Hand-over after the visit to the shop press builder

They make a 50-ton hydraulic workshop press with a 100 mm ram and want a dial pressure gauge that reads pressing force directly. The operator pumps by hand, watches the needle and stops before 50 t. They need about 20,000 a year.

**Reading.** Metric tons and US tons on one dial, each readable to the nearest ton from 1 m. The 50 t mark must sit no higher than three-quarters of the way up the scale. Accuracy is class 1.6 to EN 837-1. The needle must stay readable while the pump strokes and when work breaks free with a bang.

**Duty.** About 200 pressings a day for ten years, up to 50 t. If the relief valve sticks, the oil can reach 1,000 bar for a short time, and the gauge must survive that. If anything inside bursts, nothing may fly at the operator.

**Fitting.** The port faces the operator. It is a G1/2 female thread to EN 837-1, 17 mm deep to a flat seat with an 8 mm oil hole, and it takes a 2 mm sealing washer. Fitters use a 22 mm spanner, on the bench, before the ram goes into the frame. Once it is there, measured from the port's axis, there is 30 mm free below, 95 mm above and 60 mm to each side. The gauge may stand out 60 mm from the port's face. It hangs on its thread on a press that jolts, so keep it under 0.8 kg ready for use.

**Surroundings.** Unheated workshops, -10 to +50 °C, with oil mist, dust and splashes.

**Price.** A middle-priced product: it should look and feel solid, but it is no laboratory instrument.

**Our means.** We are an ordinary instrument maker, with assembly and calibration benches, machining, presswork, gear cutting, joining and finishing. Our regular suppliers cover castings, forgings, plastics, rubber, springs, wire and tube, sheet work, printing, electronics and standard hardware.

# The design

**What 50 tons means in bar**

A 100 mm ram has 7,854 mm² of area, so 50 t is 50 × 9,807 / 7,854 = 62.4 MPa, or 624 bar. The standard 600 bar range would end at 48 t. The next one, 1,000 bar, ends at 80 t and puts 50 t at 62% of the scale. So there are two load cases: half a million strokes to 624 bar, and rare peaks to 1,000 bar.

Over 270°, one ton takes 3.4°. I want at least 5 minutes of arc between ticks at 1 m, which is 1.45 mm. On a size 100 dial the metric base line has a radius of 31.7 mm, and the ticks stand 1.66 mm apart at their inner ends. A size 63 dial would give about 1.2 mm on its base line, so it loses.

**A stem below the centre**

A stem in the middle of the back would need 54 mm below the port, and only 30 mm is free. I put it 30 mm below the centre, which leaves the middle free for the pointer's shaft. The bezel, 108 mm across, then reaches 24 mm below the port's axis.

**Getting travel out of a stiff tube**

A Bourdon tube needs no power and suits the price. To hold 1,000 bar it must be thick and nearly round: 4.4 x 4 mm with a 0.7 mm wall. I estimate that it unwinds by only 0.184% of its angle. As a single C of 270° on a 40 mm radius it would turn 0.5° and move its tip by less than 0.5 mm, which is little against pivot play of 0.04 mm. Wound three and a half turns on a 12 mm radius, it turns 1,260° × 0.00184 = 2.3°. A straight leg puts the link's pin 57 mm sideways from the coil's axis, so the pin rises about 2.3 mm.

The tube is stainless 316, drawn hard to a yield of 850 MPa. I estimate a peak stress of 495 MPa at 1,000 bar and 310 MPa at 50 t. Welding the ends would anneal it to a yield below that peak, so both ends are silver-brazed with a chill clamp on the free tube. A 2.5 mm wire fills the last 8 mm of bore, and the socket's pocket backs the other end. With a plain block the pocket's front wall would thin to 0.2 mm over the last 1 mm, and heated tube could burst there, so a nose on the block carries a 7 mm wall on to the flange's edge. The thinnest wall is then the one behind the tube, at 1.7 mm. The bore is 3 mm high, so at 1,000 bar that wall takes 100 × 3 / 2 = 150 N per mm of length. That is 88 MPa without the tube's help, and I take the brass to yield at about 140 MPa after brazing.

**Movement beside the coil**

With the movement in front of the coil, everything forward of it would shift by about 10 mm, and the gauge would stand out more than 63 mm. Beside the coil it shares the same depth, and the gauge stands out 53.5 mm.

The link pulls a 5.65 mm crank on a toothed sector, which drives a 12-tooth pinion at 12:1. For the 267° from the first mark to 80 t the sector turns 22.2°, and the crank pin moves 2 × 5.65 × sin 11.1° = 2.18 mm. Halving leg and crank would give the same ratio, but the link's 4.6 mm eye would then hit the arbor.

A hairspring of phosphor bronze strip keeps teeth and rivets on one flank, so backlash stays out of the reading. The two pillars between the plates are also the stops. One holds the pointer at the 1 t mark, and the other catches the sector 8° of pointer after 80 t, before the teeth run out of mesh.

Two places bend for calibration: a bow in the link sets where the pointer lifts, and a loop in the sector's tail sets the span.

**Calming the needle**

A 0.6 mm orifice in a screw at the inlet throttles pump pulses. It does nothing for a jolt to the case, so the case also holds 0.165 l of glycol, which damps the pointer and lubricates the pivots. Water would freeze. From 20 to 50 °C the fill grows by 165 × 0.00065 × 30 = 3 ml, into an air space of roughly 40 ml. A rubber plug on top has a nipple that is snipped to vent the case.

**If the tube splits**

The window is 4 mm polycarbonate, since glass would shatter. The plug should blow out upward at about 2 bar, before the window gives.

**Case and socket**

A brass case with a 3 mm wall would weigh about 0.45 kg and take the gauge past 0.8 kg. Stainless 304, drawn 1.5 mm thick, weighs about 0.2 kg. Sheet of 1 mm would save 0.07 kg, but the case's back would start to dish at an estimated 50 to 70 N on the top of the bezel, which does not feel solid. The thicker sheet bears about 1.5² = 2.25 times the load, or 110 to 160 N. Its collar seals on an O-ring round the stem, squeezed by 20%. Two M4 screws hold it to the socket's flange.

The socket carries everything: stem, tube, movement, dial and case. It is forged in brass CW617N. Turned from bar it would start as 1.2 kg for a 0.23 kg piece.

**Making 20,000 a year**

- Plates, link, sector and pointer are blanked. Webs stay at least as wide as the sheet is thick, and pivot holes are sized after punching.
- Arbor, pinion, collet and hub are turned, each in one chucking. Sector and pinion are then hobbed, so the pinion's shaft stays under the root diameter.
- Pillars, rivets and the restrictor are cold headed. Pieces that are staked use ductile brass C260.
- Tube, end piece and hairspring are formed from drawn tube and wire.
- The dial is engraved and cut in one laser run. Figures, which the program does not draw, are printed.
- The window is injection moulded with 1° of draft, and its gate leaves a mark that reaches 5.5 mm inside the bezel's opening. The plug is compression moulded.
- The bezel is drawn from 0.5 mm stainless and rolled shut under the case's rim.

Screws, O-rings and the bonded seals under the case screws are bought.

**Order of assembly**

1. Braze tube and end piece in a jig, wash, prove at 1,300 bar, and screw in the restrictor.
2. Build the movement with its hairspring wound, slide it along the socket's shoulder and screw it down. Rivet the link to the end piece.
3. Fit dial and pointer, and calibrate while bow and loop lie open behind the dial.
4. Add the stem seal, then the case from behind with its seals and screws.
5. Add window seal, window and bezel, and roll the bezel shut. Fill, and push in the plug.

**Check against the brief**

- Two scales, each readable to 1 t from 1 m: met on tick spacing, 1.59 mm at the closest.
- 50 t below three-quarters of the scale: met, 62%.
- Class 1.6, or 1.28 t: to be tested. I estimate up to 0.9 t of error, and 0.8 t between rising and falling readings, or 1.1 t with poor friction. The margin is thin.
- Steady needle: to be tested.
- Ten years of strokes to 50 t: to be tested. The tube's estimated 310 MPa lies under its fatigue limit, but regular strokes toward 80 t would exceed it.
- Peaks of 1,000 bar: to be tested. The tube's estimated margin to yield is 1.7; the edge where the socket's oil holes meet has not been worked out, and must be before release, for these peaks and for the daily strokes.
- Nothing thrown at the operator: to be tested.
- G1/2 and 22 mm spanner: met. The thread is 20.96 mm across with a pitch of 1.814 mm, its 6 mm spigot enters the 8 mm oil hole, and the flats are 22 mm apart.
- Room: missed with the port's 2 mm washer, which lets the gauge end at any angle; met once the gauge stands upright, with 24 mm below, 84.3 mm above to the nipple's tip, 54 mm to each side and at most 54.4 mm out. While it is screwed in it sweeps 84.3 mm all round the port, so this must be done on the bench, with a washer picked so that it ends upright. One turn is 1.81 mm of thread, so this takes a graded set from 1.1 to 2.9 mm: will the press builder allow that?
- Under 0.8 kg: to be weighed. The summed weights come to about 0.75 kg, which leaves only 0.05 kg.
- -10 to +50 °C, and sealing against mist and splashes: to be tested.
- Middle price: not costed.

I see three weak spots, and accept only the second. The case is no handle: its back starts to dish at an estimated 110 to 160 N on the top of the bezel. Whether that feels solid must be tried by hand. A rolled bezel cannot be reopened, so a faulty gauge is replaced. Below 1 t the pointer rests on its stop and shows nothing, so a ram still pressing with almost 1 t looks unloaded. This stays open: may the scale start at 1 t? If not, the zero pillar must move to let the pointer fall to a mark at 0.

The model that follows still lacks the washer set, and release waits for the stress at the oil holes' edge to be worked out, and for the press builder's answers on that set and on the scale's start.

design.py (build123d, millimetres) builds the pieces and their assembly, and ends with product, the parts list, where each made piece names the folder of its shop programs. Its other words: bodies: what moves as one, the first standing still; joins: how the copies of a body hold; joints: a tree, each at 0 in the pose drawn; holds_by: the pair that keeps a setting, or hand, or load; stops: copies that meet at the end of a range; loops: pins that close a linkage; couples: gears, screws, belts and cables; springs: their two ends; order: each copy with the way it comes from, and how far; show: about six seconds of the product at work; stands: false if it is held, hung or bolted down; mounted: what a wall, door or bench holds; tube: a soft hose that may be pinched shut; flexes: a piece that bends as the hinge; part_of: the larger machine; yearly: how many are made in a year; spec: the ratings, loads, sizes and flows of such a product; fills: oil, gas, sand, potting or vacuum in a vessel, not drawn.

FILE: design.py
"""Liquid-filled force gauge for a 50-ton shop press: size 100, 0 to 1000 bar, G1/2 B at the lower back.

Pieces are placed in the gauge's frame: x to the right, y up, z from the back of the case toward the reader.
"""
from math import acos, atan2, cos, degrees, pi, radians, sin, tan

from build123d import *


def polar(radius, angle):
    return Vector(radius * cos(radians(angle)), radius * sin(radians(angle)))


def heading(vector):
    return degrees(atan2(vector.Y, vector.X))


def swing(centre, arm, pin, link):
    """The heading of an arm about a centre whose end lies one link from a pin."""
    reach = (pin - centre).length
    return heading(pin - centre) + degrees(acos((reach**2 + arm**2 - link**2) / (2 * reach * arm)))


# Case
CASE_D, CASE_T, CASE_H = 100, 1.5, 31
CASE_CORNER, FLARE_R, RIM_D = 1.5, 1.2, 106  # the corner clears the socket's flange
COLLAR_BORE, COLLAR_H, COLLAR_R = 25.3, 5.5, 0.8  # drawn outward round the stem, as the stem seal's seat
CASE_SCREW_HOLE, WASHER_D, WASHER_BORE, WASHER_T = 4.3, 7, 4.5, 1  # bonded seals: the ring takes the screw's clamp, the lip seals
FILL_D, FILL_Z = 12, 16
FILL_Y, FILL_FLAT_Z, FILL_RAMP = 49.3, 24.5, 20  # a flat drawn in the wall seats the plug

# Window, seal and bezel
SEAL_BORE, SEAL_CORD, SEAL_GAP = 101, 2.5, 2  # squeezed by 20%, it fills 82% of its room
WINDOW_D, WINDOW_T = 106.6, 4
RIB_W, RIB_H, RIB_ROOT, MOULD_DRAFT = 1.6, 1.8, 0.8, 1  # locates the seal, and lands on the case's flare before the seal is crushed
GATE_PAD_R, GATE_PAD_W, GATE_PAD_H, GATE_ANGLE = 41.5, 5, 0.2, 184  # the mark of the mould's gate insert
WINDOW_Z = CASE_H + SEAL_GAP
BEZEL_D, BEZEL_OPENING, BEZEL_T, BEZEL_CORNER = 108, 94, 0.5, 2.5
LIP_BORE, LIP_R = 103, 0.5  # the skirt is rolled in flat under the case's rim
BEZEL_Z = WINDOW_Z + WINDOW_T
BEZEL_GRIP = BEZEL_Z - (CASE_H - CASE_T)

# Fill plug: hollow, with a ramped barb, so that about 2 bar in the case blows it out
PLUG_HEAD_D, PLUG_HEAD_H, PLUG_NECK_D, PLUG_NECK_L, PLUG_WALL = 15, 1.5, 12.6, CASE_T - 0.2, 1.5  # the barb pulls the head down
PLUG_BARB_D, PLUG_RAMP, PLUG_L = 13.2, 0.5, 3.5
NIPPLE_D, NIPPLE_H, NIPPLE_TIP_R = 3.8, 5, 0.35
SNIP_D, SNIP_H = 3, 1  # the neck at which the nipple is snipped
VENT_D, VENT_MOUTH_D, VENT_H = 1.3, 2, 3.5  # runs on past that neck

# Dial
DIAL_D, DIAL_T, DIAL_Z, DIAL_HOLE, DIAL_SCREW_HOLE = 95.5, 0.8, 27.5, 5, 2.2
DIAL_SCREWS = [(-6.5, -40), (6.5, -40), (-15, -35.5)]
SCALE_START, SCALE_SWEEP, SCALE_TONS, US_TONS, US_TON = 225, 270, 80, 85, 0.907
ZERO_TONS = 1  # the stop holds the pointer one division up the scale
TICK_DEPTH, BASE_LINE_W = 0.3, 0.45
METRIC_R, METRIC_MINOR, METRIC_MAJOR = 31.7, (28.2, 0.6), (27, 0.9)  # base line; each tick's far end and width
US_R, US_MINOR, US_MAJOR = 33.2, (36.8, 0.45), (38.3, 0.75)

# Pointer and hub
POINTER_T, POINTER_Z = 0.5, 30.3
POINTER_L, TIP_W, ROOT_W, BOSS_D = 37.5, 1, 3.2, 8.5
TAIL_L, TAIL_CORNER = 18.3, 1.7
TAIL_FLANK = [(-3.5, 1.9), (-10.5, 3), (-17.1, 7)]
HUB_HEAD_D, HUB_HEAD_H, HUB_CHAMFER = 5.4, 0.6, 0.2
HUB_BORE = 1.5
TAPER, TAPER_TIGHT = 1 / 50, 0.02  # the shaft wedges in the hub's mouth, and a puller lifts the hub to set zero again
HUB_NECK_D, HUB_SLEEVE_D, HUB_L, HUB_LIP_D, HUB_LIP_H = 4, 2.6, 2.7, 4.8, 0.3
HUB_TOP = POINTER_T + HUB_HEAD_H

# Socket, with its origin on the stem's axis in the flange's back face
STEM_Y = -30  # EN 837-1 lower back connection
SOCKET_Z = CASE_T
FLANGE_R, FLANGE_T, EAR_R, CASE_SCREW_X = 17, 6.5, 6, 21
BLOCK_X, BLOCK_Y, BLOCK_R, PAD_EDGE = 5.5, 10.5, 4, -1.5
BLOCK_NOSE = 14  # carries the tube pocket's front wall on to the flange's edge
FORGE_DRAFT, FORGE_STOCK, FORGE_R = 3, 1, 2
NECK_D, NECK_L, FLATS, FLATS_L = 25, 15.5, 22, 9.5
STEM_SEAL_BORE, STEM_SEAL_CORD, GROOVE_D, GROOVE_W = 22, 2, 22.1, 2.5  # the collar squeezes the O-ring by 20%
GROOVE_Z = -COLLAR_R - CASE_T - GROOVE_W / 2
THREAD_D, THREAD_PITCH, THREAD_L, SPIGOT_D, SPIGOT_L = 20.96, 1.814, 17, 6, 3  # G1/2 B to EN 837-1
RELIEF_D, RELIEF_L, THREAD_CHAMFER = 18, 3, 1.3
STEM_L = NECK_L + THREAD_L + SPIGOT_L
BORE_D, BORE_L, CROSS_D, CROSS_SHORT, TUBE_SEAT_Y, BRAZE_GAP = 3.3, 40, 2.5, 0.5, 9, 0.1
MOVEMENT_SCREWS = [(-6, -23.5), (6, -23.5)]
M2_HOLE, M3_HOLE, M4_HOLE = (2, 0.4, 5.2, 6.5), (3, 0.5, 6, 7.5), (4, 0.7, 8, 8)  # thread, pitch, its depth, core depth
RECESS_D, RECESS_L, INLET_THREAD_L = 4.6, 1.8, 8.5  # sinks the restrictor in the spigot
RESTRICTOR_D, RESTRICTOR_PITCH, RESTRICTOR_L, RESTRICTOR_HEAD_D, RESTRICTOR_HEAD_H = 4, 0.7, 4.5, 4.5, 1.5
UNDERCUT_D, UNDERCUT_L = 3.1, 0.8  # lets the head draw home
ORIFICE_D, HOLLOW_D, HOLLOW_L, SLOT_W, SLOT_H = 0.6, 1.4, 4, 0.8, 0.8

# Bourdon tube: a slight oval that leaves the socket upward, turns left and winds clockwise toward the dial.
# 1000 bar, which is 80 t on a ram of 100, unwinds it by 0.184% and lifts its tip by 2.25; the hairspring takes 0.03 of that back.
# The stress peaks in the bore at 495 MPa, and at 310 under the press's 50 t: 1.7 and 2.7 times under the drawn tube's yield.
TUBE_W, TUBE_H, TUBE_WALL, TUBE_Z = 4, 4.4, 0.7, 5.5  # wall and oval are drawn to within 0.02
COIL_R, COIL_PITCH, COIL_ANGLE = 12, 4.8, 1260
TUBE_FOOT, TUBE_LEAN, TUBE_RISER, TUBE_LEG = 12, 90, 16, 49
TUBE_START = Vector(0, STEM_Y + TUBE_SEAT_Y)
RISER_HEADING = 90 + TUBE_LEAN
RISER_START = TUBE_START + Vector(-COIL_R, TUBE_FOOT) + polar(COIL_R, TUBE_LEAN)
COIL_CENTRE = RISER_START + polar(TUBE_RISER, RISER_HEADING) + polar(COIL_R, RISER_HEADING - 90)
LEG_HEADING = RISER_HEADING - COIL_ANGLE
TUBE_TIP = COIL_CENTRE + polar(COIL_R, LEG_HEADING + 90) + polar(TUBE_LEG, LEG_HEADING)
TIP_Z = TUBE_Z + COIL_PITCH * COIL_ANGLE / 360

# End piece: a wire that plugs the length of tube which the braze heats, so that this wall holds no oil; its end is hammered to a lug
WIRE_D, WIRE_IN, LUG_REACH, LUG_L = 2.5, 8, 8, 6
LUG_T, LUG_W, LUG_BLEND = 0.4 * WIRE_D, 1.96 * WIRE_D, 1.2 * WIRE_D

# Movement
PLATE_Z, PLATE_T, PLATE_GAP, PLATE_EDGE, MOVEMENT_SCREW_HOLE = 15, 1.2, 8, 4, 3.2
MODULE, PINION_TEETH, SECTOR_TEETH, SHIFT, BACKLASH = 0.3, 12, 144, 0.35, 0.03
PIVOT_D, JOURNAL_D = 1.2, 1.6  # sized holes; thin pivots keep rising and falling readings within 1% of the scale
SECTOR_BORE, COLLET_BORE = 2, 3  # reamed holes
PLAY, END_PLAY, SHAFT_CHAMFER, LEAD_IN = 0.04, 0.2, 0.15, 0.5
TIGHT = 0.05  # over the knurled seats of sector and collet
SECTOR_T, SECTOR_CUT_TEETH, SECTOR_HUB_D = 1, 13, 4.6
SECTOR_WINDOW_D, SECTOR_WINDOW_X, SECTOR_FILLET = 4.5, -13.5, 0.5
CRANK, LOOP_L, LOOP_W, EYE_D = 5.65, 9, 1.8, 3.8  # bending the loop sets the crank by 1 each way, and so the span
PINION_FACE, SHAFT_D, ARBOR_COLLAR_D = 2.5, 2.9, 3.6
PILLAR_D, TENON_D, STOP_R = 3.5, 2, 16.5  # the pillars are the zero stop and the overload stop
STAKE_D, STAKE_H, STAKE_PLAY = 3, 0.6, 0.1
LINK_T, LINK_W, LINK_EYE_D, LINK_HOLE = 1, 1.6, 4.6, 2  # reamed holes
BOW_W, BOW_L = 6, 6  # bending the link's bow sets its length by 2 each way, and so where the sector leaves its stop
RIVET_HEAD_D, RIVET_HEAD_H, RIVET_PLAY, RIVET_END_PLAY = 3.4, 0.8, 0.05, 0.4
RIVET_HOLE, RIVET_STAKE_D = 1.5, 2.3
COLLET_D, COLLET_H, COLLET_Z = 4.6, 2, 21.3
STRIP_T, STRIP_H, HALF_TURNS, SPRING_EYE, PRELOAD = 0.1, 0.3, 20, 180, 270  # 0.03 N mm at zero and 0.06 at full scale
TANG_L, TANG_R, TANG_HOLE, TANG_Z = 0.4, 0.3, 0.5, 1.4  # the hairspring's tang enters a hole under the collet's face
DIMPLE_D, DIMPLE_H = 0.7, 0.3  # the punch that stakes this hole shut leaves its mark

RATIO = SECTOR_TEETH / PINION_TEETH
POINTER_TRAVEL = 275  # from stop to stop
SECTOR_TRAVEL = POINTER_TRAVEL / RATIO
SECTOR_HALF = SECTOR_CUT_TEETH * 180 / SECTOR_TEETH
INNER_Z = PLATE_Z + PLATE_T
FRONT_Z = INNER_Z + PLATE_GAP
SEAT_EDGE = MOVEMENT_SCREWS[0][1] - PLATE_EDGE - STEM_Y  # the seat's shoulder, against which the back plate's edge squares the movement
LUG_Z = TIP_Z - LUG_T / 2
LINK_Z = LUG_Z - LINK_T - RIVET_END_PLAY / 2
SECTOR_Z = LINK_Z - RIVET_END_PLAY / 2 - SECTOR_T
TEETH_Z = SECTOR_Z - INNER_Z + (SECTOR_T - PINION_FACE) / 2
ARBOR = Vector(MODULE * (PINION_TEETH + SECTOR_TEETH) / 2, 0)
STOP_ANGLE = 180 - SECTOR_TRAVEL / 2 - SECTOR_HALF
ZERO_PILLAR = ARBOR + polar(STOP_R, STOP_ANGLE) + polar(PILLAR_D / 2, STOP_ANGLE - 90)
OVERLOAD_PILLAR = Vector(ZERO_PILLAR.X, -ZERO_PILLAR.Y)  # also holds the hairspring
PILLARS = [(pillar.X, pillar.Y) for pillar in (ZERO_PILLAR, OVERLOAD_PILLAR)]
CRANK_PIN = ARBOR + polar(CRANK, -SECTOR_TRAVEL / 2)
TIP_PIN = TUBE_TIP + polar(LUG_REACH, LEG_HEADING)
TIP_ARM, PIN_SPAN = TIP_PIN - COIL_CENTRE, (TIP_PIN - CRANK_PIN).length
LINK_L = PIN_SPAN - RIVET_PLAY - PLAY / 2  # taut on rivets and arbor; the first ton takes up the hairspring's pull, and the sector leaves its stop
TUBE_TRAVEL = swing(COIL_CENTRE, TIP_ARM.length, ARBOR + polar(CRANK, SECTOR_TRAVEL / 2), PIN_SPAN) - heading(TIP_ARM)
SPRING_START_R, SPRING_EYE_R = (COLLET_D + STRIP_T) / 2, (PILLAR_D + STRIP_T) / 2
SPIRAL_STEP = (OVERLOAD_PILLAR.length - SPRING_EYE_R - SPRING_START_R) / HALF_TURNS
SPRING_RADII = [SPRING_START_R + i * SPIRAL_STEP for i in range(HALF_TURNS)]
SPRING_Z, SPRING_TURN = COLLET_Z + TANG_Z, heading(OVERLOAD_PILLAR)
TANG_TIP = Vector(SPRING_START_R - TANG_R - TANG_L, -TANG_R)
SEAT_H, PAD_H, TUBE_SEAT_Z = PLATE_Z - SOCKET_Z, DIAL_Z - SOCKET_Z, TUBE_Z - SOCKET_Z
DIAL_HOLES = [(x, y - STEM_Y) for x, y in DIAL_SCREWS]
MOVEMENT_HOLES = [(x, y - STEM_Y) for x, y in MOVEMENT_SCREWS]
EAR_HOLES = [(-CASE_SCREW_X, 0), (CASE_SCREW_X, 0)]
CASE_SCREWS = [(x, y + STEM_Y) for x, y in EAR_HOLES]
TAPPED = {"dial": (DIAL_HOLES, PAD_H, M2_HOLE), "movement": (MOVEMENT_HOLES, SEAT_H, M3_HOLE), "case": (EAR_HOLES, FLANGE_T, M4_HOLE)}
UP = (Align.CENTER, Align.CENTER, Align.MIN)
DOWN = (Align.CENTER, Align.CENTER, Align.MAX)


def scale_angle(tons):
    return SCALE_START - SCALE_SWEEP * tons / SCALE_TONS


def outline(corners):
    """A face from corners (x, y) and rounded corners (x, y, radius)."""
    with BuildSketch(mode=Mode.PRIVATE) as sketch:
        with BuildLine():
            Polyline([corner[:2] for corner in corners], close=True)
        make_face()
        for corner in corners:
            if len(corner) == 3:
                fillet(sketch.vertices().sort_by_distance(corner[:2])[0], corner[2])
    return sketch.sketch


def turned(corners):
    """A body of revolution about z from a half section (r, z)."""
    with BuildPart(mode=Mode.PRIVATE) as body:
        with BuildSketch(Plane.XZ):
            add(outline(corners))
        revolve(axis=Axis.Z)
    return body.part


def rounded_hull(centres, radius):
    """A plate that stands one radius beyond a convex ring of centres."""
    with BuildSketch(mode=Mode.PRIVATE) as sketch:
        add(outline(centres))
        offset(amount=radius)
    return sketch.sketch


def drilled(diameter, depth):
    """The room of a hole from z = 0 down, with the point of a 118 degree drill."""
    return turned([(0, 0), (0, -depth - diameter / 2 / tan(radians(59))), (diameter / 2, -depth), (diameter / 2, 0)])


def tip_radius(teeth, shift):
    return MODULE * (teeth / 2 + 1 + shift)


def root_radius(teeth, shift):
    return MODULE * (teeth / 2 - 1.25 + shift)


def tooth(teeth, shift):
    """One 20 degree involute tooth on the x axis."""
    pitch_r, root_r, tip_r = MODULE * teeth / 2, root_radius(teeth, shift), tip_radius(teeth, shift)
    base_r = pitch_r * cos(radians(20))
    thickness = MODULE * (pi / 2 + 2 * shift * tan(radians(20))) - BACKLASH

    def involute(radius):
        angle = acos(min(1, base_r / radius))
        return tan(angle) - angle

    foot_r = max(base_r, root_r)
    flank = [polar(r, degrees(thickness / 2 / pitch_r + involute(pitch_r) - involute(r))) for r in (foot_r, (foot_r + tip_r) / 2, tip_r)]
    root = polar(root_r - MODULE / 2, heading(flank[0]))
    with BuildSketch(mode=Mode.PRIVATE) as sketch:
        with BuildLine():
            Polyline((root.X, 0), root, flank[0])
            ThreePointArc(flank)
            RadiusArc(flank[2], (tip_r, 0), tip_r)
            mirror(about=Plane.XZ)
        make_face()
    return sketch.sketch


def case_section():
    """The case's inner and outer line, from the axis to the rim."""
    inner_r, outer_r = CASE_D / 2 - CASE_T, CASE_D / 2
    inner = [(0, CASE_T), (inner_r, CASE_T, CASE_CORNER), (inner_r, CASE_H, FLARE_R + CASE_T), (RIM_D / 2, CASE_H)]
    outer = [(0, 0), (outer_r, 0, CASE_CORNER + CASE_T), (outer_r, CASE_H - CASE_T, FLARE_R), (RIM_D / 2, CASE_H - CASE_T)]
    return inner, outer


def case_body(section, inset, top):
    """All that lies within one of the case's lines, less the flat for the fill plug; inset is that line's depth under the outside."""
    y, z = FILL_Y - inset, FILL_FLAT_Z + inset * tan(radians(FILL_RAMP / 2))
    corner_r = CASE_CORNER + CASE_T - inset
    with BuildPart(mode=Mode.PRIVATE) as body:
        add(turned([*section, *top]))
        with BuildSketch(Plane.YZ):
            add(outline([(y - 2 * corner_r, inset - 1), (y - 2 * corner_r, inset), (y, inset, corner_r), (y, z),
                         (y + 1, z + 1 / tan(radians(FILL_RAMP))), (y + 1, inset - 1)]))
        extrude(amount=FILL_D, both=True, mode=Mode.SUBTRACT)
    return body.part


def collar_section(depth):
    """The collar's inner and outer line, from the case's back to a depth under its inside."""
    bore_r, outer_r = COLLAR_BORE / 2, COLLAR_BORE / 2 + CASE_T
    inner = [(FLANGE_R, CASE_T), (bore_r, CASE_T, COLLAR_R + CASE_T), (bore_r, CASE_T - depth)]
    outer = [(FLANGE_R, 0), (outer_r, 0, COLLAR_R), (outer_r, CASE_T - depth)]
    return inner, outer


def make_case():
    inner, outer = case_section()
    with BuildPart() as case:
        add(case_body(outer, 0, [inner[-1], (0, CASE_H)]))
        add(case_body(inner, CASE_T, [(RIM_D / 2, CASE_H + 1), (0, CASE_H + 1)]), mode=Mode.SUBTRACT)
        with Locations((0, STEM_Y)):
            Cylinder(FLANGE_R - 1, CASE_T, align=UP, mode=Mode.SUBTRACT)
            inner, outer = collar_section(COLLAR_H)
            add(turned(outer + inner[::-1]))
        with Locations(CASE_SCREWS):
            Cylinder(CASE_SCREW_HOLE / 2, CASE_T, align=UP, mode=Mode.SUBTRACT)
        with Locations(Location((0, 0, FILL_Z), (-90, 0, 0))):
            Cylinder(FILL_D / 2, CASE_D, align=UP, mode=Mode.SUBTRACT)
    return case.part


def bezel_section(skirt):
    """The drawn ring's inner and outer line; z = 0 is the face that bears on the window."""
    inner_r, outer_r = BEZEL_D / 2 - BEZEL_T, BEZEL_D / 2
    inner = [(BEZEL_OPENING / 2, 0), (inner_r, 0, BEZEL_CORNER - BEZEL_T), (inner_r, -skirt)]
    outer = [(BEZEL_OPENING / 2, BEZEL_T), (outer_r, BEZEL_T, BEZEL_CORNER), (outer_r, -skirt)]
    return inner, outer


def make_bezel():
    """As rolled shut."""
    inner, outer = bezel_section(BEZEL_GRIP)
    inner[-1:] = [(*inner[-1], LIP_R), (LIP_BORE / 2, -BEZEL_GRIP)]
    outer[-1:] = [(BEZEL_D / 2, -BEZEL_GRIP - BEZEL_T, LIP_R + BEZEL_T), (LIP_BORE / 2, -BEZEL_GRIP - BEZEL_T)]
    with BuildPart() as bezel:
        add(turned(outer + inner[::-1]))
    return bezel.part


def make_window():
    slope, rib_r = tan(radians(MOULD_DRAFT)), SEAL_BORE / 2
    with BuildPart() as window:
        add(turned([(0, 0), (rib_r - RIB_W, 0, RIB_ROOT), (rib_r - RIB_W + RIB_H * slope, -RIB_H), (rib_r - RIB_H * slope, -RIB_H),
                    (rib_r, 0, RIB_ROOT), (WINDOW_D / 2, 0), (WINDOW_D / 2 - WINDOW_T * slope, WINDOW_T, BEZEL_CORNER - BEZEL_T), (0, WINDOW_T)]))
        with BuildSketch():
            with Locations((rib_r, 0)):
                SlotOverall(2 * (rib_r - GATE_PAD_R), GATE_PAD_W)
            Circle(rib_r - RIB_W / 2, mode=Mode.INTERSECT)
        extrude(amount=-GATE_PAD_H, taper=60)
    return window.part


def make_fill_plug():
    """z = 0 lies on the case's flat."""
    hollow_r, snip_top = PLUG_NECK_D / 2 - PLUG_WALL, PLUG_HEAD_H + SNIP_H
    with BuildPart() as plug:
        add(turned([(0, VENT_H), (VENT_D / 2, VENT_H), (VENT_MOUTH_D / 2, 0), (hollow_r, 0, 0.5), (hollow_r, -PLUG_L), (FILL_D / 2 - 0.3, -PLUG_L),
                    (PLUG_BARB_D / 2, -PLUG_NECK_L - PLUG_RAMP), (PLUG_NECK_D / 2, -PLUG_NECK_L), (PLUG_NECK_D / 2, 0), (PLUG_HEAD_D / 2, 0),
                    (PLUG_HEAD_D / 2, PLUG_HEAD_H, 1), (SNIP_D / 2, PLUG_HEAD_H, 0.3), (SNIP_D / 2, snip_top - 0.3), (NIPPLE_D / 2, snip_top),
                    (NIPPLE_TIP_R, NIPPLE_H, NIPPLE_TIP_R), (0, NIPPLE_H)]))
    return plug.part


def flange_outline():
    lean = degrees(acos((FLANGE_R - EAR_R) / CASE_SCREW_X))
    ear = Vector(CASE_SCREW_X, 0)
    with BuildSketch(mode=Mode.PRIVATE) as sketch:
        with BuildLine():
            ThreePointArc(polar(FLANGE_R, lean), (0, FLANGE_R), polar(FLANGE_R, 180 - lean))
            Line(polar(FLANGE_R, lean), ear + polar(EAR_R, lean))
            ThreePointArc(ear + polar(EAR_R, lean), ear + polar(EAR_R, 0), ear + polar(EAR_R, -lean))
            Line(ear + polar(EAR_R, -lean), polar(FLANGE_R, -lean))
            add([edge.rotate(Axis.Z, 180) for edge in edges()])
        make_face()
    return sketch.sketch


def socket_forging():
    """Flange, stepped block and stem as they leave the dies, which part at the flange's back."""
    slope, stem_r = tan(radians(FORGE_DRAFT)), NECK_D / 2 + FORGE_STOCK
    top, step, reach = PAD_H + FORGE_STOCK, SEAT_H + FORGE_STOCK, CASE_SCREW_X + 2 * EAR_R
    with BuildPart(mode=Mode.PRIVATE) as forging:
        with Locations((0, 0, -FORGE_STOCK)):
            Cylinder(reach, FLANGE_T + FORGE_STOCK, align=UP)
        with BuildSketch(Plane.XY.offset(FLANGE_T)):
            add(rounded_hull([*DIAL_HOLES[:2], (BLOCK_X, BLOCK_Y), (0, BLOCK_NOSE), (-BLOCK_X, BLOCK_Y), DIAL_HOLES[2]], BLOCK_R))
        extrude(amount=top - FLANGE_T, taper=FORGE_DRAFT)
        fillet(forging.faces().filter_by(Plane.XY).sort_by(Axis.Z)[1].inner_wires()[0].edges(), FORGE_R)
        with BuildSketch(Plane.YZ):
            add(outline([(PAD_EDGE, step, FORGE_R), (reach, step), (reach, top), (PAD_EDGE - (top - step) * slope, top)]))
        extrude(amount=reach, both=True, mode=Mode.SUBTRACT)
        with BuildSketch(Plane.XY.offset(-FORGE_STOCK)):
            add(flange_outline())
        extrude(amount=top + FORGE_STOCK, taper=FORGE_DRAFT, mode=Mode.INTERSECT)
        add(turned([(0, -STEM_L - FORGE_STOCK), (stem_r + (NECK_L - STEM_L) * slope, -STEM_L - FORGE_STOCK, FORGE_R),
                    (stem_r + NECK_L * slope, -FORGE_STOCK, FORGE_R), (FLANGE_R - 0.5, -FORGE_STOCK), (FLANGE_R - 0.5, 0), (0, 0)]))
    return forging.part


def stem_profile():
    """The turned stem, from the spigot's end to the flange."""
    face, relief = -NECK_L - THREAD_L, -NECK_L - RELIEF_L
    return [(SPIGOT_D / 2 - 0.2, -STEM_L), (SPIGOT_D / 2, -STEM_L + 0.2), (SPIGOT_D / 2, face), (THREAD_D / 2 - THREAD_CHAMFER, face),
            (THREAD_D / 2, face + THREAD_CHAMFER), (THREAD_D / 2, relief), (RELIEF_D / 2, relief), (RELIEF_D / 2, -NECK_L),
            (NECK_D / 2 - 0.5, -NECK_L), (NECK_D / 2, -NECK_L + 0.5), (NECK_D / 2, 0, 0.4)]


def make_socket():
    reach = CASE_SCREW_X + 2 * EAR_R
    with BuildPart() as socket:
        add(socket_forging())
        add(turned([(0, -STEM_L), *stem_profile(), (reach, 0), (reach, PAD_H), (0, PAD_H)]), mode=Mode.INTERSECT)
        with BuildSketch(Plane.XY.offset(GROOVE_Z)):  # O-ring groove
            Circle(NECK_D)
            Circle(GROOVE_D / 2, mode=Mode.SUBTRACT)
        extrude(amount=GROOVE_W / 2, both=True, mode=Mode.SUBTRACT)
        with BuildSketch(Plane.XY.offset(-NECK_L)):  # spanner flats
            Circle(NECK_D)
            Rectangle(FLATS, FLATS, mode=Mode.SUBTRACT)
        extrude(amount=FLATS_L, mode=Mode.SUBTRACT)
        with Locations((0, SEAT_EDGE, SEAT_H)):  # movement seat
            Box(reach, reach, PAD_H, align=(Align.CENTER, Align.MIN, Align.MIN), mode=Mode.SUBTRACT)
        for holes, height, (thread, pitch, thread_depth, core_depth) in TAPPED.values():
            with Locations([(x, y, height) for x, y in holes]):
                add(drilled(thread - pitch, core_depth), mode=Mode.SUBTRACT)
                Cylinder(thread / 2, thread_depth, align=DOWN, mode=Mode.SUBTRACT)
        with Locations(Location((0, 0, -STEM_L), (180, 0, 0))):  # oil bore, tapped for the restrictor
            add(drilled(BORE_D, BORE_L), mode=Mode.SUBTRACT)
            Cylinder(RESTRICTOR_D / 2, INLET_THREAD_L, align=DOWN, mode=Mode.SUBTRACT)
            Cylinder(RECESS_D / 2, RECESS_L, align=DOWN, mode=Mode.SUBTRACT)
        tube_seat = Plane((0, TUBE_SEAT_Y, TUBE_SEAT_Z), x_dir=(0, 0, 1), z_dir=(0, 1, 0))
        with BuildSketch(tube_seat):
            SlotOverall(TUBE_H + 2 * BRAZE_GAP, TUBE_W + 2 * BRAZE_GAP)
        extrude(amount=FLANGE_R, mode=Mode.SUBTRACT)
        with Locations(tube_seat):  # cross hole
            add(drilled(CROSS_D, TUBE_SEAT_Y - CROSS_SHORT), mode=Mode.SUBTRACT)
    return socket.part


def restrictor_profile(shank_d):
    """A hollow screw; z = 0 is the face under its head."""
    return [(0, HOLLOW_L - RESTRICTOR_L), (HOLLOW_D / 2, HOLLOW_L - RESTRICTOR_L), (HOLLOW_D / 2, -RESTRICTOR_L),
            (RESTRICTOR_D / 2 - RESTRICTOR_PITCH, -RESTRICTOR_L), (shank_d / 2, RESTRICTOR_PITCH - RESTRICTOR_L), (shank_d / 2, 0),
            (RESTRICTOR_HEAD_D / 2, 0), (RESTRICTOR_HEAD_D / 2, RESTRICTOR_HEAD_H, 0.4), (0, RESTRICTOR_HEAD_H)]


def make_restrictor():
    with BuildPart() as restrictor:
        add(turned(restrictor_profile(RESTRICTOR_D)))
        with BuildSketch():  # undercut
            Circle(RESTRICTOR_D)
            Circle(UNDERCUT_D / 2, mode=Mode.SUBTRACT)
        extrude(amount=-UNDERCUT_L, mode=Mode.SUBTRACT)
        Hole(ORIFICE_D / 2)
        with Locations((0, 0, RESTRICTOR_HEAD_H)):
            Box(2 * RESTRICTOR_HEAD_D, SLOT_W, SLOT_H, align=DOWN, mode=Mode.SUBTRACT)
    return restrictor.part


def make_bourdon_tube():
    """z = 0 is the middle of the end that enters the socket."""

    def section(point, direction):
        with BuildSketch(Plane(point, x_dir=(0, 0, 1), z_dir=polar(1, direction)), mode=Mode.PRIVATE) as oval:
            SlotOverall(TUBE_H, TUBE_W)
            SlotOverall(TUBE_H - 2 * TUBE_WALL, TUBE_W - 2 * TUBE_WALL, mode=Mode.SUBTRACT)
        return oval.sketch.face()

    rise = Vector(0, 0, TIP_Z - TUBE_Z)
    knee = TUBE_START + Vector(0, TUBE_FOOT)
    coil = Helix(COIL_PITCH, rise.Z, COIL_R, lefthand=True).rotate(Axis.Z, RISER_HEADING + 90).translate(COIL_CENTRE)
    with BuildPart() as tube:
        extrude(section(TUBE_START, 90), TUBE_FOOT)
        revolve(section(knee, 90), Axis(knee - Vector(COIL_R, 0), (0, 0, 1)), TUBE_LEAN)
        extrude(section(RISER_START, RISER_HEADING), TUBE_RISER)
        sweep(section(coil @ 0, RISER_HEADING), coil, is_frenet=True)
        extrude(section(TUBE_TIP + rise, LEG_HEADING), -TUBE_LEG)
    return tube.part


def make_end_piece():
    """The origin is the middle of the tube's tip."""
    lug_start = LUG_REACH - LUG_L / 2
    with BuildPart() as piece:
        with BuildSketch(Plane.YZ.offset(lug_start - LUG_BLEND)) as wire:
            Circle(WIRE_D / 2)
        with BuildSketch(Plane.YZ.offset(lug_start)) as lug:
            Rectangle(LUG_W, LUG_T)
        loft()
        extrude(wire.sketch, LUG_BLEND - lug_start - WIRE_IN)
        extrude(lug.sketch, LUG_L)
        with Locations((LUG_REACH, 0)):
            Hole(RIVET_HOLE / 2)
    return piece.part


def movement_plate(corners, pinion_hole, screws=()):
    with BuildPart() as plate:
        with BuildSketch():
            add(rounded_hull(corners, PLATE_EDGE))
            Circle(pinion_hole / 2, mode=Mode.SUBTRACT)
            with Locations(ARBOR):
                Circle(PIVOT_D / 2, mode=Mode.SUBTRACT)
            with Locations(PILLARS):
                Circle(TENON_D / 2, mode=Mode.SUBTRACT)
            for screw in screws:
                with Locations(screw):
                    Circle(MOVEMENT_SCREW_HOLE / 2, mode=Mode.SUBTRACT)
        extrude(amount=PLATE_T)
    return plate.part


def make_back_plate():
    return movement_plate([(0, 0), *MOVEMENT_SCREWS, (ARBOR.X, 0), PILLARS[0]], PIVOT_D, MOVEMENT_SCREWS)


def make_front_plate():
    return movement_plate([(0, 0), PILLARS[1], (ARBOR.X, 0), PILLARS[0]], JOURNAL_D)


def make_pillar():
    """As staked at both ends."""
    with BuildPart() as pillar:
        Cylinder(PILLAR_D / 2, PLATE_GAP)
        Cylinder((TENON_D - STAKE_PLAY) / 2, PLATE_GAP + 2 * PLATE_T)
        with Locations([(0, 0, side * (PLATE_GAP / 2 + PLATE_T + STAKE_H / 2)) for side in (-1, 1)]):
            Cylinder(STAKE_D / 2, STAKE_H)
        fillet(pillar.edges().group_by(Axis.Z)[0] + pillar.edges().group_by(Axis.Z)[-1], STAKE_H / 2)
    return pillar.part


def sector_blank(rim_r):
    """Fan, hub and looped tail."""
    with BuildSketch(mode=Mode.PRIVATE) as sketch:
        with BuildLine():
            rim = CenterArc((0, 0), rim_r, 180 - SECTOR_HALF, 2 * SECTOR_HALF)
            Polyline(rim @ 1, (0, 0), rim @ 0)
        make_face()
        for width, mode in ((CRANK + LOOP_W, Mode.ADD), (CRANK - LOOP_W, Mode.SUBTRACT)):
            with Locations((CRANK / 2, -LOOP_L / 2)):
                Rectangle(width, LOOP_L, mode=mode)
            with Locations((CRANK / 2, -LOOP_L)):
                Circle(width / 2, mode=mode)
        Circle(SECTOR_HUB_D / 2)
        with Locations((CRANK, 0)):
            Circle(EYE_D / 2)
        fillet([v for v in sketch.vertices() if v.X > -SECTOR_HUB_D and -SECTOR_HUB_D < v.Y and abs(v.Y) > 0.01], SECTOR_FILLET)
        with Locations((CRANK, 0)):
            Circle(RIVET_HOLE / 2, mode=Mode.SUBTRACT)
        Circle(SECTOR_BORE / 2, mode=Mode.SUBTRACT)
        with Locations((SECTOR_WINDOW_X, 0)):
            Circle(SECTOR_WINDOW_D / 2, mode=Mode.SUBTRACT)
    return sketch.sketch


def make_sector():
    pitch = 360 / SECTOR_TEETH
    with BuildPart() as sector:
        with BuildSketch():
            add(sector_blank(root_radius(SECTOR_TEETH, -SHIFT)))
            with PolarLocations(0, SECTOR_CUT_TEETH, 180 - SECTOR_HALF + pitch / 2, 2 * SECTOR_HALF):
                add(tooth(SECTOR_TEETH, -SHIFT))
        extrude(amount=SECTOR_T)
    return sector.part


def stepped(start, steps, tip=None, edge=SHAFT_CHAMFER):
    """The half section of a shaft from its steps and its taper's tip (diameter, z where it ends); a press seat ends in a lead-in cone."""
    points, z = [], start
    for diameter, end in steps:
        lead_in = LEAD_IN if points and abs(points[-1][0] - diameter / 2) < edge else 0
        points += [(diameter / 2, z + lead_in), (diameter / 2, end)]
        z = end
    if tip:
        z = tip[1]
        points.append((tip[0] / 2, z))
    first_r, last_r = points[0][0], points[-1][0]
    return [(0, start), (first_r - edge, start), (first_r, start + edge), *points[1:-1], (last_r, z - edge), (last_r - edge, z), (0, z)]


def arbor_profile():
    """z = 0 is the back plate's inner face."""
    seat = SECTOR_Z - INNER_Z
    return stepped(-PLATE_T - 0.3, [(PIVOT_D - PLAY, END_PLAY), (ARBOR_COLLAR_D, seat), (SECTOR_BORE + TIGHT, seat + SECTOR_T + 0.3),
                                    (SECTOR_BORE - PLAY, PLATE_GAP - END_PLAY), (PIVOT_D - PLAY, PLATE_GAP + PLATE_T + 0.3)])


def make_arbor():
    with BuildPart() as arbor:
        add(turned(arbor_profile()))
    return arbor.part


def pinion_profile(gear_d):
    """z = 0 is the back plate's inner face."""
    tip_d, top = HUB_BORE + TAPER_TIGHT - (HUB_L + HUB_TOP) * TAPER, POINTER_Z + HUB_TOP - INNER_Z
    return stepped(-PLATE_T - 0.3, [(PIVOT_D - PLAY, END_PLAY), (SHAFT_D, TEETH_Z), (gear_d, TEETH_Z + PINION_FACE),
                                    (COLLET_BORE + TIGHT, COLLET_Z + COLLET_H - INNER_Z), (SHAFT_D, PLATE_GAP - END_PLAY),
                                    (JOURNAL_D - PLAY, top - (JOURNAL_D - PLAY - tip_d) / TAPER)], (tip_d, top))


def make_pinion():
    with BuildPart() as pinion:
        add(turned(pinion_profile(2 * root_radius(PINION_TEETH, SHIFT))))
        with BuildSketch(Plane.XY.offset(TEETH_Z)):
            with PolarLocations(0, PINION_TEETH):
                add(tooth(PINION_TEETH, SHIFT))
        extrude(amount=PINION_FACE)
    return pinion.part


def tang():
    """The hairspring's inner end."""
    with BuildLine(mode=Mode.PRIVATE) as path:
        Line(TANG_TIP, TANG_TIP + (TANG_L, 0))
        CenterArc((SPRING_START_R - TANG_R, 0), TANG_R, -90, 90)
    return path.wire()


def strip(path):
    """The hairspring's flat wire along a path that starts at the tang's tip."""
    with BuildPart(mode=Mode.PRIVATE) as wire:
        with BuildSketch(Plane(TANG_TIP, x_dir=(0, 1, 0), z_dir=(1, 0, 0))):
            Rectangle(STRIP_T, STRIP_H)
        sweep(path=path)
    return wire.part


def collet_ring():
    with BuildPart(mode=Mode.PRIVATE) as ring:
        Cylinder(COLLET_D / 2, COLLET_H, align=UP)
        Hole(COLLET_BORE / 2)
    return ring.part


def make_collet():
    """As staked shut on the hairspring's tang."""
    with BuildPart() as collet:
        add(collet_ring())
        with Locations((0, 0, TANG_Z)):
            add(strip(tang()), mode=Mode.SUBTRACT)
        with Locations(((COLLET_D + COLLET_BORE) / 4, -TANG_R, COLLET_H)):
            Cone(DIMPLE_D / 4, DIMPLE_D / 2, DIMPLE_H, align=DOWN, mode=Mode.SUBTRACT)
    return collet.part


def make_hairspring():
    """A tang, half circles of growing radius from the collet out to the pillar."""
    with BuildLine() as path:
        add(tang())
        for i, radius in enumerate(SPRING_RADII):
            CenterArc((i % 2 * SPIRAL_STEP, 0), radius, i % 2 * 180, 180)
        CenterArc((OVERLOAD_PILLAR.length, 0), SPRING_EYE_R, 180, -SPRING_EYE)
    return strip(path.wire())


def make_link():
    with BuildPart() as link:
        with BuildSketch() as plan:
            Rectangle(LINK_L, LINK_W)
            for width, mode in ((BOW_W + LINK_W, Mode.ADD), (BOW_W - LINK_W, Mode.SUBTRACT)):
                with Locations((0, -BOW_L)):
                    Rectangle(width, BOW_L + LINK_W / 2, align=(Align.CENTER, Align.MIN), mode=mode)
                    Circle(width / 2, mode=mode)
            with GridLocations(LINK_L, 0, 2, 1):
                Circle(LINK_EYE_D / 2)
            fillet([v for v in plan.vertices() if abs(abs(v.Y) - LINK_W / 2) < 0.01], LINK_W / 2)
            with GridLocations(LINK_L, 0, 2, 1):
                Circle(LINK_HOLE / 2, mode=Mode.SUBTRACT)
        extrude(amount=LINK_T)
    return link.part


def rivet_head():
    """Shoulder and head, from the face that the shoulder stands on."""
    shoulder_r, shoulder_h = (LINK_HOLE - RIVET_PLAY) / 2, LINK_T + RIVET_END_PLAY
    return [(shoulder_r, 0), (shoulder_r, shoulder_h), (RIVET_HEAD_D / 2, shoulder_h),
            (RIVET_HEAD_D / 2, shoulder_h + RIVET_HEAD_H, 0.3), (0, shoulder_h + RIVET_HEAD_H)]


def make_link_rivet():
    """As staked."""
    tenon_r, foot = (RIVET_HOLE - STAKE_PLAY) / 2, -SECTOR_T - STAKE_H
    with BuildPart() as rivet:
        add(turned([(0, foot), (RIVET_STAKE_D / 2, foot, STAKE_H / 2), (RIVET_STAKE_D / 2, -SECTOR_T), (tenon_r, -SECTOR_T), (tenon_r, 0),
                    *rivet_head()]))
    return rivet.part


def ticks():
    """Angle, base radius, end radius and width of each tick of both scales."""
    marks = [(scale_angle(ZERO_TONS), METRIC_R, *METRIC_MAJOR), (scale_angle(ZERO_TONS), US_R, *US_MAJOR)]
    marks += [(scale_angle(n), METRIC_R, *(METRIC_MINOR if n % 5 else METRIC_MAJOR)) for n in range(ZERO_TONS + 1, SCALE_TONS + 1)]
    return marks + [(scale_angle(n * US_TON), US_R, *(US_MINOR if n % 5 else US_MAJOR)) for n in range(ZERO_TONS + 1, US_TONS + 1)]


def make_dial():
    with BuildPart() as dial:
        with BuildSketch():
            Circle(DIAL_D / 2)
            Circle(DIAL_HOLE / 2, mode=Mode.SUBTRACT)
            with Locations(DIAL_SCREWS):
                Circle(DIAL_SCREW_HOLE / 2, mode=Mode.SUBTRACT)
        extrude(amount=DIAL_T)
        with BuildSketch(Plane.XY.offset(DIAL_T)):
            for radius in (METRIC_R, US_R):
                with BuildLine(mode=Mode.PRIVATE):
                    base_line = CenterArc((0, 0), radius, scale_angle(SCALE_TONS), scale_angle(ZERO_TONS) - scale_angle(SCALE_TONS))
                SlotArc(base_line, BASE_LINE_W)
            add([Rot(0, 0, angle) * Pos((base + end) / 2, 0) * Face.make_rect(abs(end - base), width) for angle, base, end, width in ticks()])
        extrude(amount=-TICK_DEPTH, mode=Mode.SUBTRACT)
    return dial.part


def make_pointer():
    corner_x, corner_y = TAIL_FLANK[-1]
    with BuildPart() as pointer:
        with BuildSketch() as plan:
            with BuildLine():
                ThreePointArc(TAIL_FLANK)
                Polyline(TAIL_FLANK[0], (0, ROOT_W / 2), (POINTER_L - TIP_W / 2, TIP_W / 2))
                mirror(about=Plane.XZ)
                ThreePointArc((POINTER_L - TIP_W / 2, TIP_W / 2), (POINTER_L, 0), (POINTER_L - TIP_W / 2, -TIP_W / 2))
                ThreePointArc((corner_x, corner_y), (-TAIL_L, 0), (corner_x, -corner_y))
            make_face()
            fillet(plan.vertices().group_by(Axis.X)[0], TAIL_CORNER)
            Circle(BOSS_D / 2)
            Circle(HUB_NECK_D / 2, mode=Mode.SUBTRACT)
        extrude(amount=POINTER_T)
    return pointer.part


def hub_profile(lip_d, lip_h):
    """z = 0 is the pointer's back."""
    neck_r = (HUB_NECK_D - STAKE_PLAY) / 2
    return [(HUB_BORE / 2, -HUB_L), (HUB_SLEEVE_D / 2, -HUB_L), (HUB_SLEEVE_D / 2, -lip_h), (lip_d / 2, -lip_h),
            *([(lip_d / 2, 0), (neck_r, 0)] if lip_d > HUB_NECK_D else []), (neck_r, POINTER_T), (HUB_HEAD_D / 2, POINTER_T),
            (HUB_HEAD_D / 2, HUB_TOP - HUB_CHAMFER), (HUB_HEAD_D / 2 - HUB_CHAMFER, HUB_TOP), (HUB_BORE / 2, HUB_TOP)]


def make_hub():
    """As staked behind the pointer."""
    with BuildPart() as hub:
        add(turned(hub_profile(HUB_LIP_D, HUB_LIP_H)))
    return hub.part


def make_screw(thread, length, head_d, head_h):
    """ISO 7045 pan head with a cross recess."""
    with BuildPart() as screw:
        add(turned([(0, -length), (0.38 * thread, -length), (thread / 2, 0.12 * thread - length), (thread / 2, 0), (head_d / 2, 0),
                    (head_d / 2, head_h, 0.6 * head_h), (0, head_h)]))
        with BuildSketch(Plane.XY.offset(head_h)):
            Rectangle(0.6 * head_d, 0.17 * head_d)
            Rectangle(0.17 * head_d, 0.6 * head_d)
        extrude(amount=-0.6 * head_h, mode=Mode.SUBTRACT)
    return screw.part


def make_sealing_washer():
    with BuildPart() as washer:
        Cylinder(WASHER_D / 2, WASHER_T, align=UP)
        Hole(WASHER_BORE / 2)
    return washer.part


def make_o_ring(bore, cord):
    with BuildPart() as ring:
        Torus((bore + cord) / 2, cord / 2)
    return ring.part


GAUGE = Location((0, 0, BEZEL_D / 2), (90, 0, 0))


def place(xy, z, turn=0):
    return GAUGE * Location(Vector(xy) + Vector(0, 0, z), (0, 0, turn))


def point(xy, z):
    return [round(c, 4) for c in place(xy, z).position]

CENTRE, STEM = (0, 0), (0, STEM_Y)

if __name__ == "__main__":
    pillar, rivet, washer = make_pillar(), make_link_rivet(), make_sealing_washer()
    dial_screw, movement_screw, case_screw = make_screw(2, 5, 4, 1.6), make_screw(3, 6, 5.6, 2.4), make_screw(4, 8, 8, 3.1)
    assembly = Compound(children=[
        place(STEM, SOCKET_Z) * make_socket(),  # Socket-1
        place(STEM, SOCKET_Z - STEM_L + RECESS_L) * Rot(180, 0, 0) * make_restrictor(),  # Restrictor-1
        place(CENTRE, TUBE_Z) * make_bourdon_tube(),  # Bourdon tube-1
        place(TUBE_TIP, TIP_Z, LEG_HEADING) * make_end_piece(),  # End piece-1
        place(CENTRE, PLATE_Z) * make_back_plate(),  # Back plate-1
        place(CENTRE, FRONT_Z) * make_front_plate(),  # Front plate-1
        *[place(xy, INNER_Z + PLATE_GAP / 2) * pillar for xy in PILLARS],  # Pillar
        place(ARBOR, INNER_Z) * make_arbor(),  # Arbor-1
        place(ARBOR, SECTOR_Z, -SECTOR_TRAVEL / 2) * make_sector(),  # Sector-1
        place(CENTRE, INNER_Z, 180 / PINION_TEETH + POINTER_TRAVEL / 2) * make_pinion(),  # Pinion-1
        place(CENTRE, COLLET_Z, SPRING_TURN) * make_collet(),  # Collet-1
        place(CENTRE, SPRING_Z, SPRING_TURN) * make_hairspring(),  # Hairspring-1
        place((CRANK_PIN + TIP_PIN) / 2, LINK_Z, heading(TIP_PIN - CRANK_PIN)) * make_link(),  # Link-1
        place(CRANK_PIN, SECTOR_Z + SECTOR_T) * rivet,  # Link rivet-1
        place(TIP_PIN, LUG_Z) * Rot(180, 0, 0) * rivet,  # Link rivet-2
        *[place(xy, INNER_Z) * movement_screw for xy in MOVEMENT_SCREWS],  # Movement screw
        place(STEM, SOCKET_Z + GROOVE_Z) * make_o_ring(STEM_SEAL_BORE, STEM_SEAL_CORD),  # Stem seal-1
        place(CENTRE, 0) * make_case(),  # Case-1
        *[place(xy, -WASHER_T) * washer for xy in CASE_SCREWS],  # Sealing washer
        *[place(xy, -WASHER_T) * Rot(180, 0, 0) * case_screw for xy in CASE_SCREWS],  # Case screw
        place(CENTRE, DIAL_Z) * make_dial(),  # Dial-1
        *[place(xy, DIAL_Z + DIAL_T, turn) * dial_screw for xy, turn in zip(DIAL_SCREWS, (-20, 25, 45))],  # Dial screw
        place(CENTRE, POINTER_Z, scale_angle(ZERO_TONS)) * make_pointer(),  # Pointer-1
        place(CENTRE, POINTER_Z) * make_hub(),  # Hub-1
        place(CENTRE, CASE_H + SEAL_GAP / 2) * make_o_ring(SEAL_BORE, SEAL_CORD),  # Window seal-1
        place(CENTRE, WINDOW_Z, GATE_ANGLE) * make_window(),  # Window-1
        place(CENTRE, BEZEL_Z) * make_bezel(),  # Bezel-1
        place((0, FILL_Y), FILL_Z) * Rot(-90, 0, 0) * make_fill_plug(),  # Fill plug-1
    ])

FRONT, BACK, TOP = [0, -1, 0], [0, 1, 0], [0, 0, 1]


def made(name, material, finish, **more):
    return {name: {"folder": name.lower().replace(" ", "_"), "material": material, "finish": finish, **more}}


def put(*copies, way=FRONT, travel=20):
    return {"put": list(copies), "from": way, "travel": travel}


product = {
    "name": "Liquid-filled force gauge for a 50-ton shop press",
    "yearly": 20000,
    "pieces": {
        **made("Socket", "brass CW617N", "brass", threads=[
            {"male": True, "d": THREAD_D, "pitch": THREAD_PITCH, "from": [0, 0, -NECK_L - RELIEF_L], "to": [0, 0, -NECK_L - THREAD_L]},
            {"male": False, "d": RESTRICTOR_D, "pitch": RESTRICTOR_PITCH, "from": [0, 0, RECESS_L - STEM_L], "to": [0, 0, INLET_THREAD_L - STEM_L]}]),
        **made("Restrictor", "brass C260", "brass", threads=[
            {"male": True, "d": RESTRICTOR_D, "pitch": RESTRICTOR_PITCH, "from": [0, 0, -UNDERCUT_L], "to": [0, 0, -RESTRICTOR_L]}]),
        **made("Bourdon tube", "stainless steel 316", "stainless steel"),  # seamless 316L, drawn hard to a yield of 850 MPa
        **made("End piece", "stainless steel 316", "stainless steel"),
        **made("Back plate", "brass C260", "brass"),
        **made("Front plate", "brass C260", "brass"),
        **made("Pillar", "brass C260", "brass", set=True),
        **made("Arbor", "stainless steel 303", "stainless steel"),
        **made("Sector", "brass C260", "brass"),
        **made("Pinion", "brass C360", "brass"),
        **made("Collet", "brass C260", "brass", set=True),
        **made("Hairspring", "phosphor bronze", "bronze", flexible=True),
        **made("Link", "brass C260", "brass"),
        **made("Link rivet", "brass C260", "brass", set=True),
        **made("Case", "stainless steel 304", "polished stainless steel"),
        **made("Dial", "aluminium 5052-H32", "black paint", inside="white paint"),  # the ticks are filled white
        **made("Pointer", "aluminium 5052-H32", "white paint"),
        **made("Hub", "brass C260", "nickel", set=True),
        **made("Window", "PC", "clear"),
        **made("Bezel", "stainless steel 304", "polished stainless steel", set=True),
        **made("Fill plug", "rubber NBR", "black rubber"),
        "Window seal": {"bought": f"ORING {SEAL_BORE}x{SEAL_CORD}", "material": "rubber NBR"},
        "Stem seal": {"bought": f"ORING {STEM_SEAL_BORE}x{STEM_SEAL_CORD}", "material": "rubber NBR"},
        # All screws, and the restrictor, are set with a thread-locking sealant
        "Movement screw": {"bought": "ISO7045 M3x6"},
        "Dial screw": {"bought": "ISO7045 M2x5"},
        "Case screw": {"bought": "ISO7045 M4x8", "material": "stainless steel 304", "finish": "stainless steel"},
        "Sealing washer": {"bought": f"bonded seal M4, {WASHER_BORE} x {WASHER_D} x {WASHER_T}, stainless ring with NBR lip",
                           "material": "stainless steel 304", "finish": "stainless steel"},
    },
    "bodies": {
        "frame": ["Socket-1"],
        "tip": ["End piece-1", "Link rivet-2"],
        "link": ["Link-1"],
        "sector": ["Sector-1", "Arbor-1", "Link rivet-1"],
        "pointer": ["Pinion-1", "Collet-1", "Hub-1", "Pointer-1"],
    },
    "joins": [
        # Both ends: 56% silver braze, by induction at 660 C with a chill clamp on the free tube, which stays too cool to lose its temper
        ["Bourdon tube-1", "Socket-1", "solder"],
        ["End piece-1", "Bourdon tube-1", "solder"],
        *[[f"Pillar-{n}", plate, "stake"] for n in (1, 2) for plate in ("Back plate-1", "Front plate-1")],
        ["Arbor-1", "Sector-1", "press"],  # on a knurl
        ["Link rivet-1", "Sector-1", "stake"],
        ["Link rivet-2", "End piece-1", "stake"],
        ["Collet-1", "Pinion-1", "press"],  # on a knurl
        ["Hairspring-1", "Pillar-2", "solder"],  # soft solder; the collet is staked shut on its inner end
        ["Hub-1", "Pointer-1", "stake"],
        ["Hub-1", "Pinion-1", "press"],  # on a self-holding taper
        ["Bezel-1", "Case-1", "crimp"],  # rolled shut while the window seal is held squeezed
        ["Fill plug-1", "Case-1", "snap"],
    ],
    "joints": [
        # The coil unwinds along its length, and under overload flexes on against the stop; a hinge on its axis
        {"name": "tube", "type": "hinge", "on": "frame", "moves": "tip", "at": point(COIL_CENTRE, TIP_Z), "axis": FRONT,
         "range": [0, TUBE_TRAVEL], "flexes": "Bourdon tube-1", "holds_by": "load"},
        {"name": "link", "type": "hinge", "on": "tip", "moves": "link", "at": point(TIP_PIN, LINK_Z), "axis": FRONT},
        {"name": "sector", "type": "hinge", "on": "frame", "moves": "sector", "at": point(ARBOR, SECTOR_Z), "axis": FRONT},
        {"name": "pointer", "type": "hinge", "on": "frame", "moves": "pointer", "at": point(CENTRE, SECTOR_Z), "axis": BACK},
    ],
    "loops": [{"between": ["link", "sector"], "at": point(CRANK_PIN, LINK_Z), "axis": FRONT}],
    "couples": [{"follows": "pointer", "drive": "sector", "ratio": RATIO, "between": ["Pinion-1", "Sector-1"]}],
    "springs": [{"copy": "Bourdon tube-1", "from": ["frame", point(TUBE_START, TUBE_Z)], "to": ["tip", point(TUBE_TIP, TIP_Z)]},
                {"copy": "Hairspring-1", "from": ["frame", point(OVERLOAD_PILLAR + polar(SPRING_EYE_R, SPRING_TURN + 180 - SPRING_EYE), SPRING_Z)],
                 "to": ["pointer", point(TANG_TIP.rotate(Axis.Z, SPRING_TURN), SPRING_Z)]}],
    "stops": [{"joint": "tube", "at": 0, "between": ["Sector-1", "Pillar-1"]},
              {"joint": "tube", "at": TUBE_TRAVEL, "between": ["Sector-1", "Pillar-2"]}],
    "order": [
        put("Socket-1"),
        put("Bourdon tube-1", way=TOP),
        # Trued and brazed in a jig that holds the lug's hole to the movement's seat; then washed, and proved at 1300 bar, which sets the tube
        put("End piece-1", way=[1, 0, 0]),
        put("Restrictor-1", way=BACK),
        {"group": "sector", "steps": [put("Sector-1"), put("Arbor-1", way=BACK), put("Link-1"), put("Link rivet-1")]},
        {"group": "pinion", "steps": [put("Collet-1"), put("Hairspring-1"), put("Pinion-1", way=BACK, travel=25)]},
        # The pinion is turned on by the preload before it meshes; the sector's zero stop then keeps it wound
        {"group": "movement", "steps": [put("Back plate-1"), put("Pillar-1", "Pillar-2"), put("@sector"), put("@pinion"), put("Front plate-1")]},
        {"put": ["@movement"], "path": [[LUG_L, 0, 0], [0, -30, 0]]},  # slid along the shoulder, so that the link goes behind the lug
        put("Movement screw-1", "Movement screw-2"),
        put("Link rivet-2", way=BACK),
        put("Dial-1"),
        put("Dial screw-1", "Dial screw-2", "Dial screw-3"),
        {"group": "hand", "steps": [put("Pointer-1"), put("Hub-1")]},
        # Calibrated against a master gauge while bow and loop lie open behind the dial: the bow is bent until the pointer lifts at 1 t,
        # the loop until 10 to 70 t spans true; the pointer is pushed home at 40 t, and five points are read rising and falling
        put("@hand"),
        put("Stem seal-1", way=BACK, travel=40),
        put("Case-1", way=BACK, travel=70),
        put("Sealing washer-1", "Sealing washer-2", way=BACK, travel=40),
        put("Case screw-1", "Case screw-2", way=BACK, travel=45),
        put("Window seal-1"),
        put("Window-1"),
        put("Bezel-1"),
        put("Fill plug-1", way=TOP),
    ],
    "show": [{"move": {"tube": TUBE_TRAVEL * share}, "seconds": seconds}
             for share, seconds in ((0.2, 0.8), (0.4, 0.8), (0.6, 0.8), (0.97, 1.8), (0, 1.8))],
    "fills": [{"in": "Case-1", "of": "glycol", "litres": 0.165}],
    "stands": False,
    "mounted": ["Socket-1"],
    "part_of": "hydraulic shop press",
    "spec": {
        "size": [BEZEL_D, None, None],
        "grams": 750,
        "mates": [["Socket-1", "G1/2 male"]],
        "work": [{"drive": "tube", "by": "fluid", "out": "pointer", "travel": SCALE_SWEEP}],  # the scale; the stops are 275 apart
        "loads": [{"in": "Bourdon tube-1", "bar": 1000}, {"in": "Socket-1", "bar": 1000}],
        "flows": [{"of": "hydraulic oil", "bar": 1000, "bore": 0.5, "in": point(STEM, SOCKET_Z - STEM_L - 0.5),
                   "out": point(TUBE_TIP - polar(WIRE_IN + 1, LEG_HEADING), TIP_Z)}],
    },
}
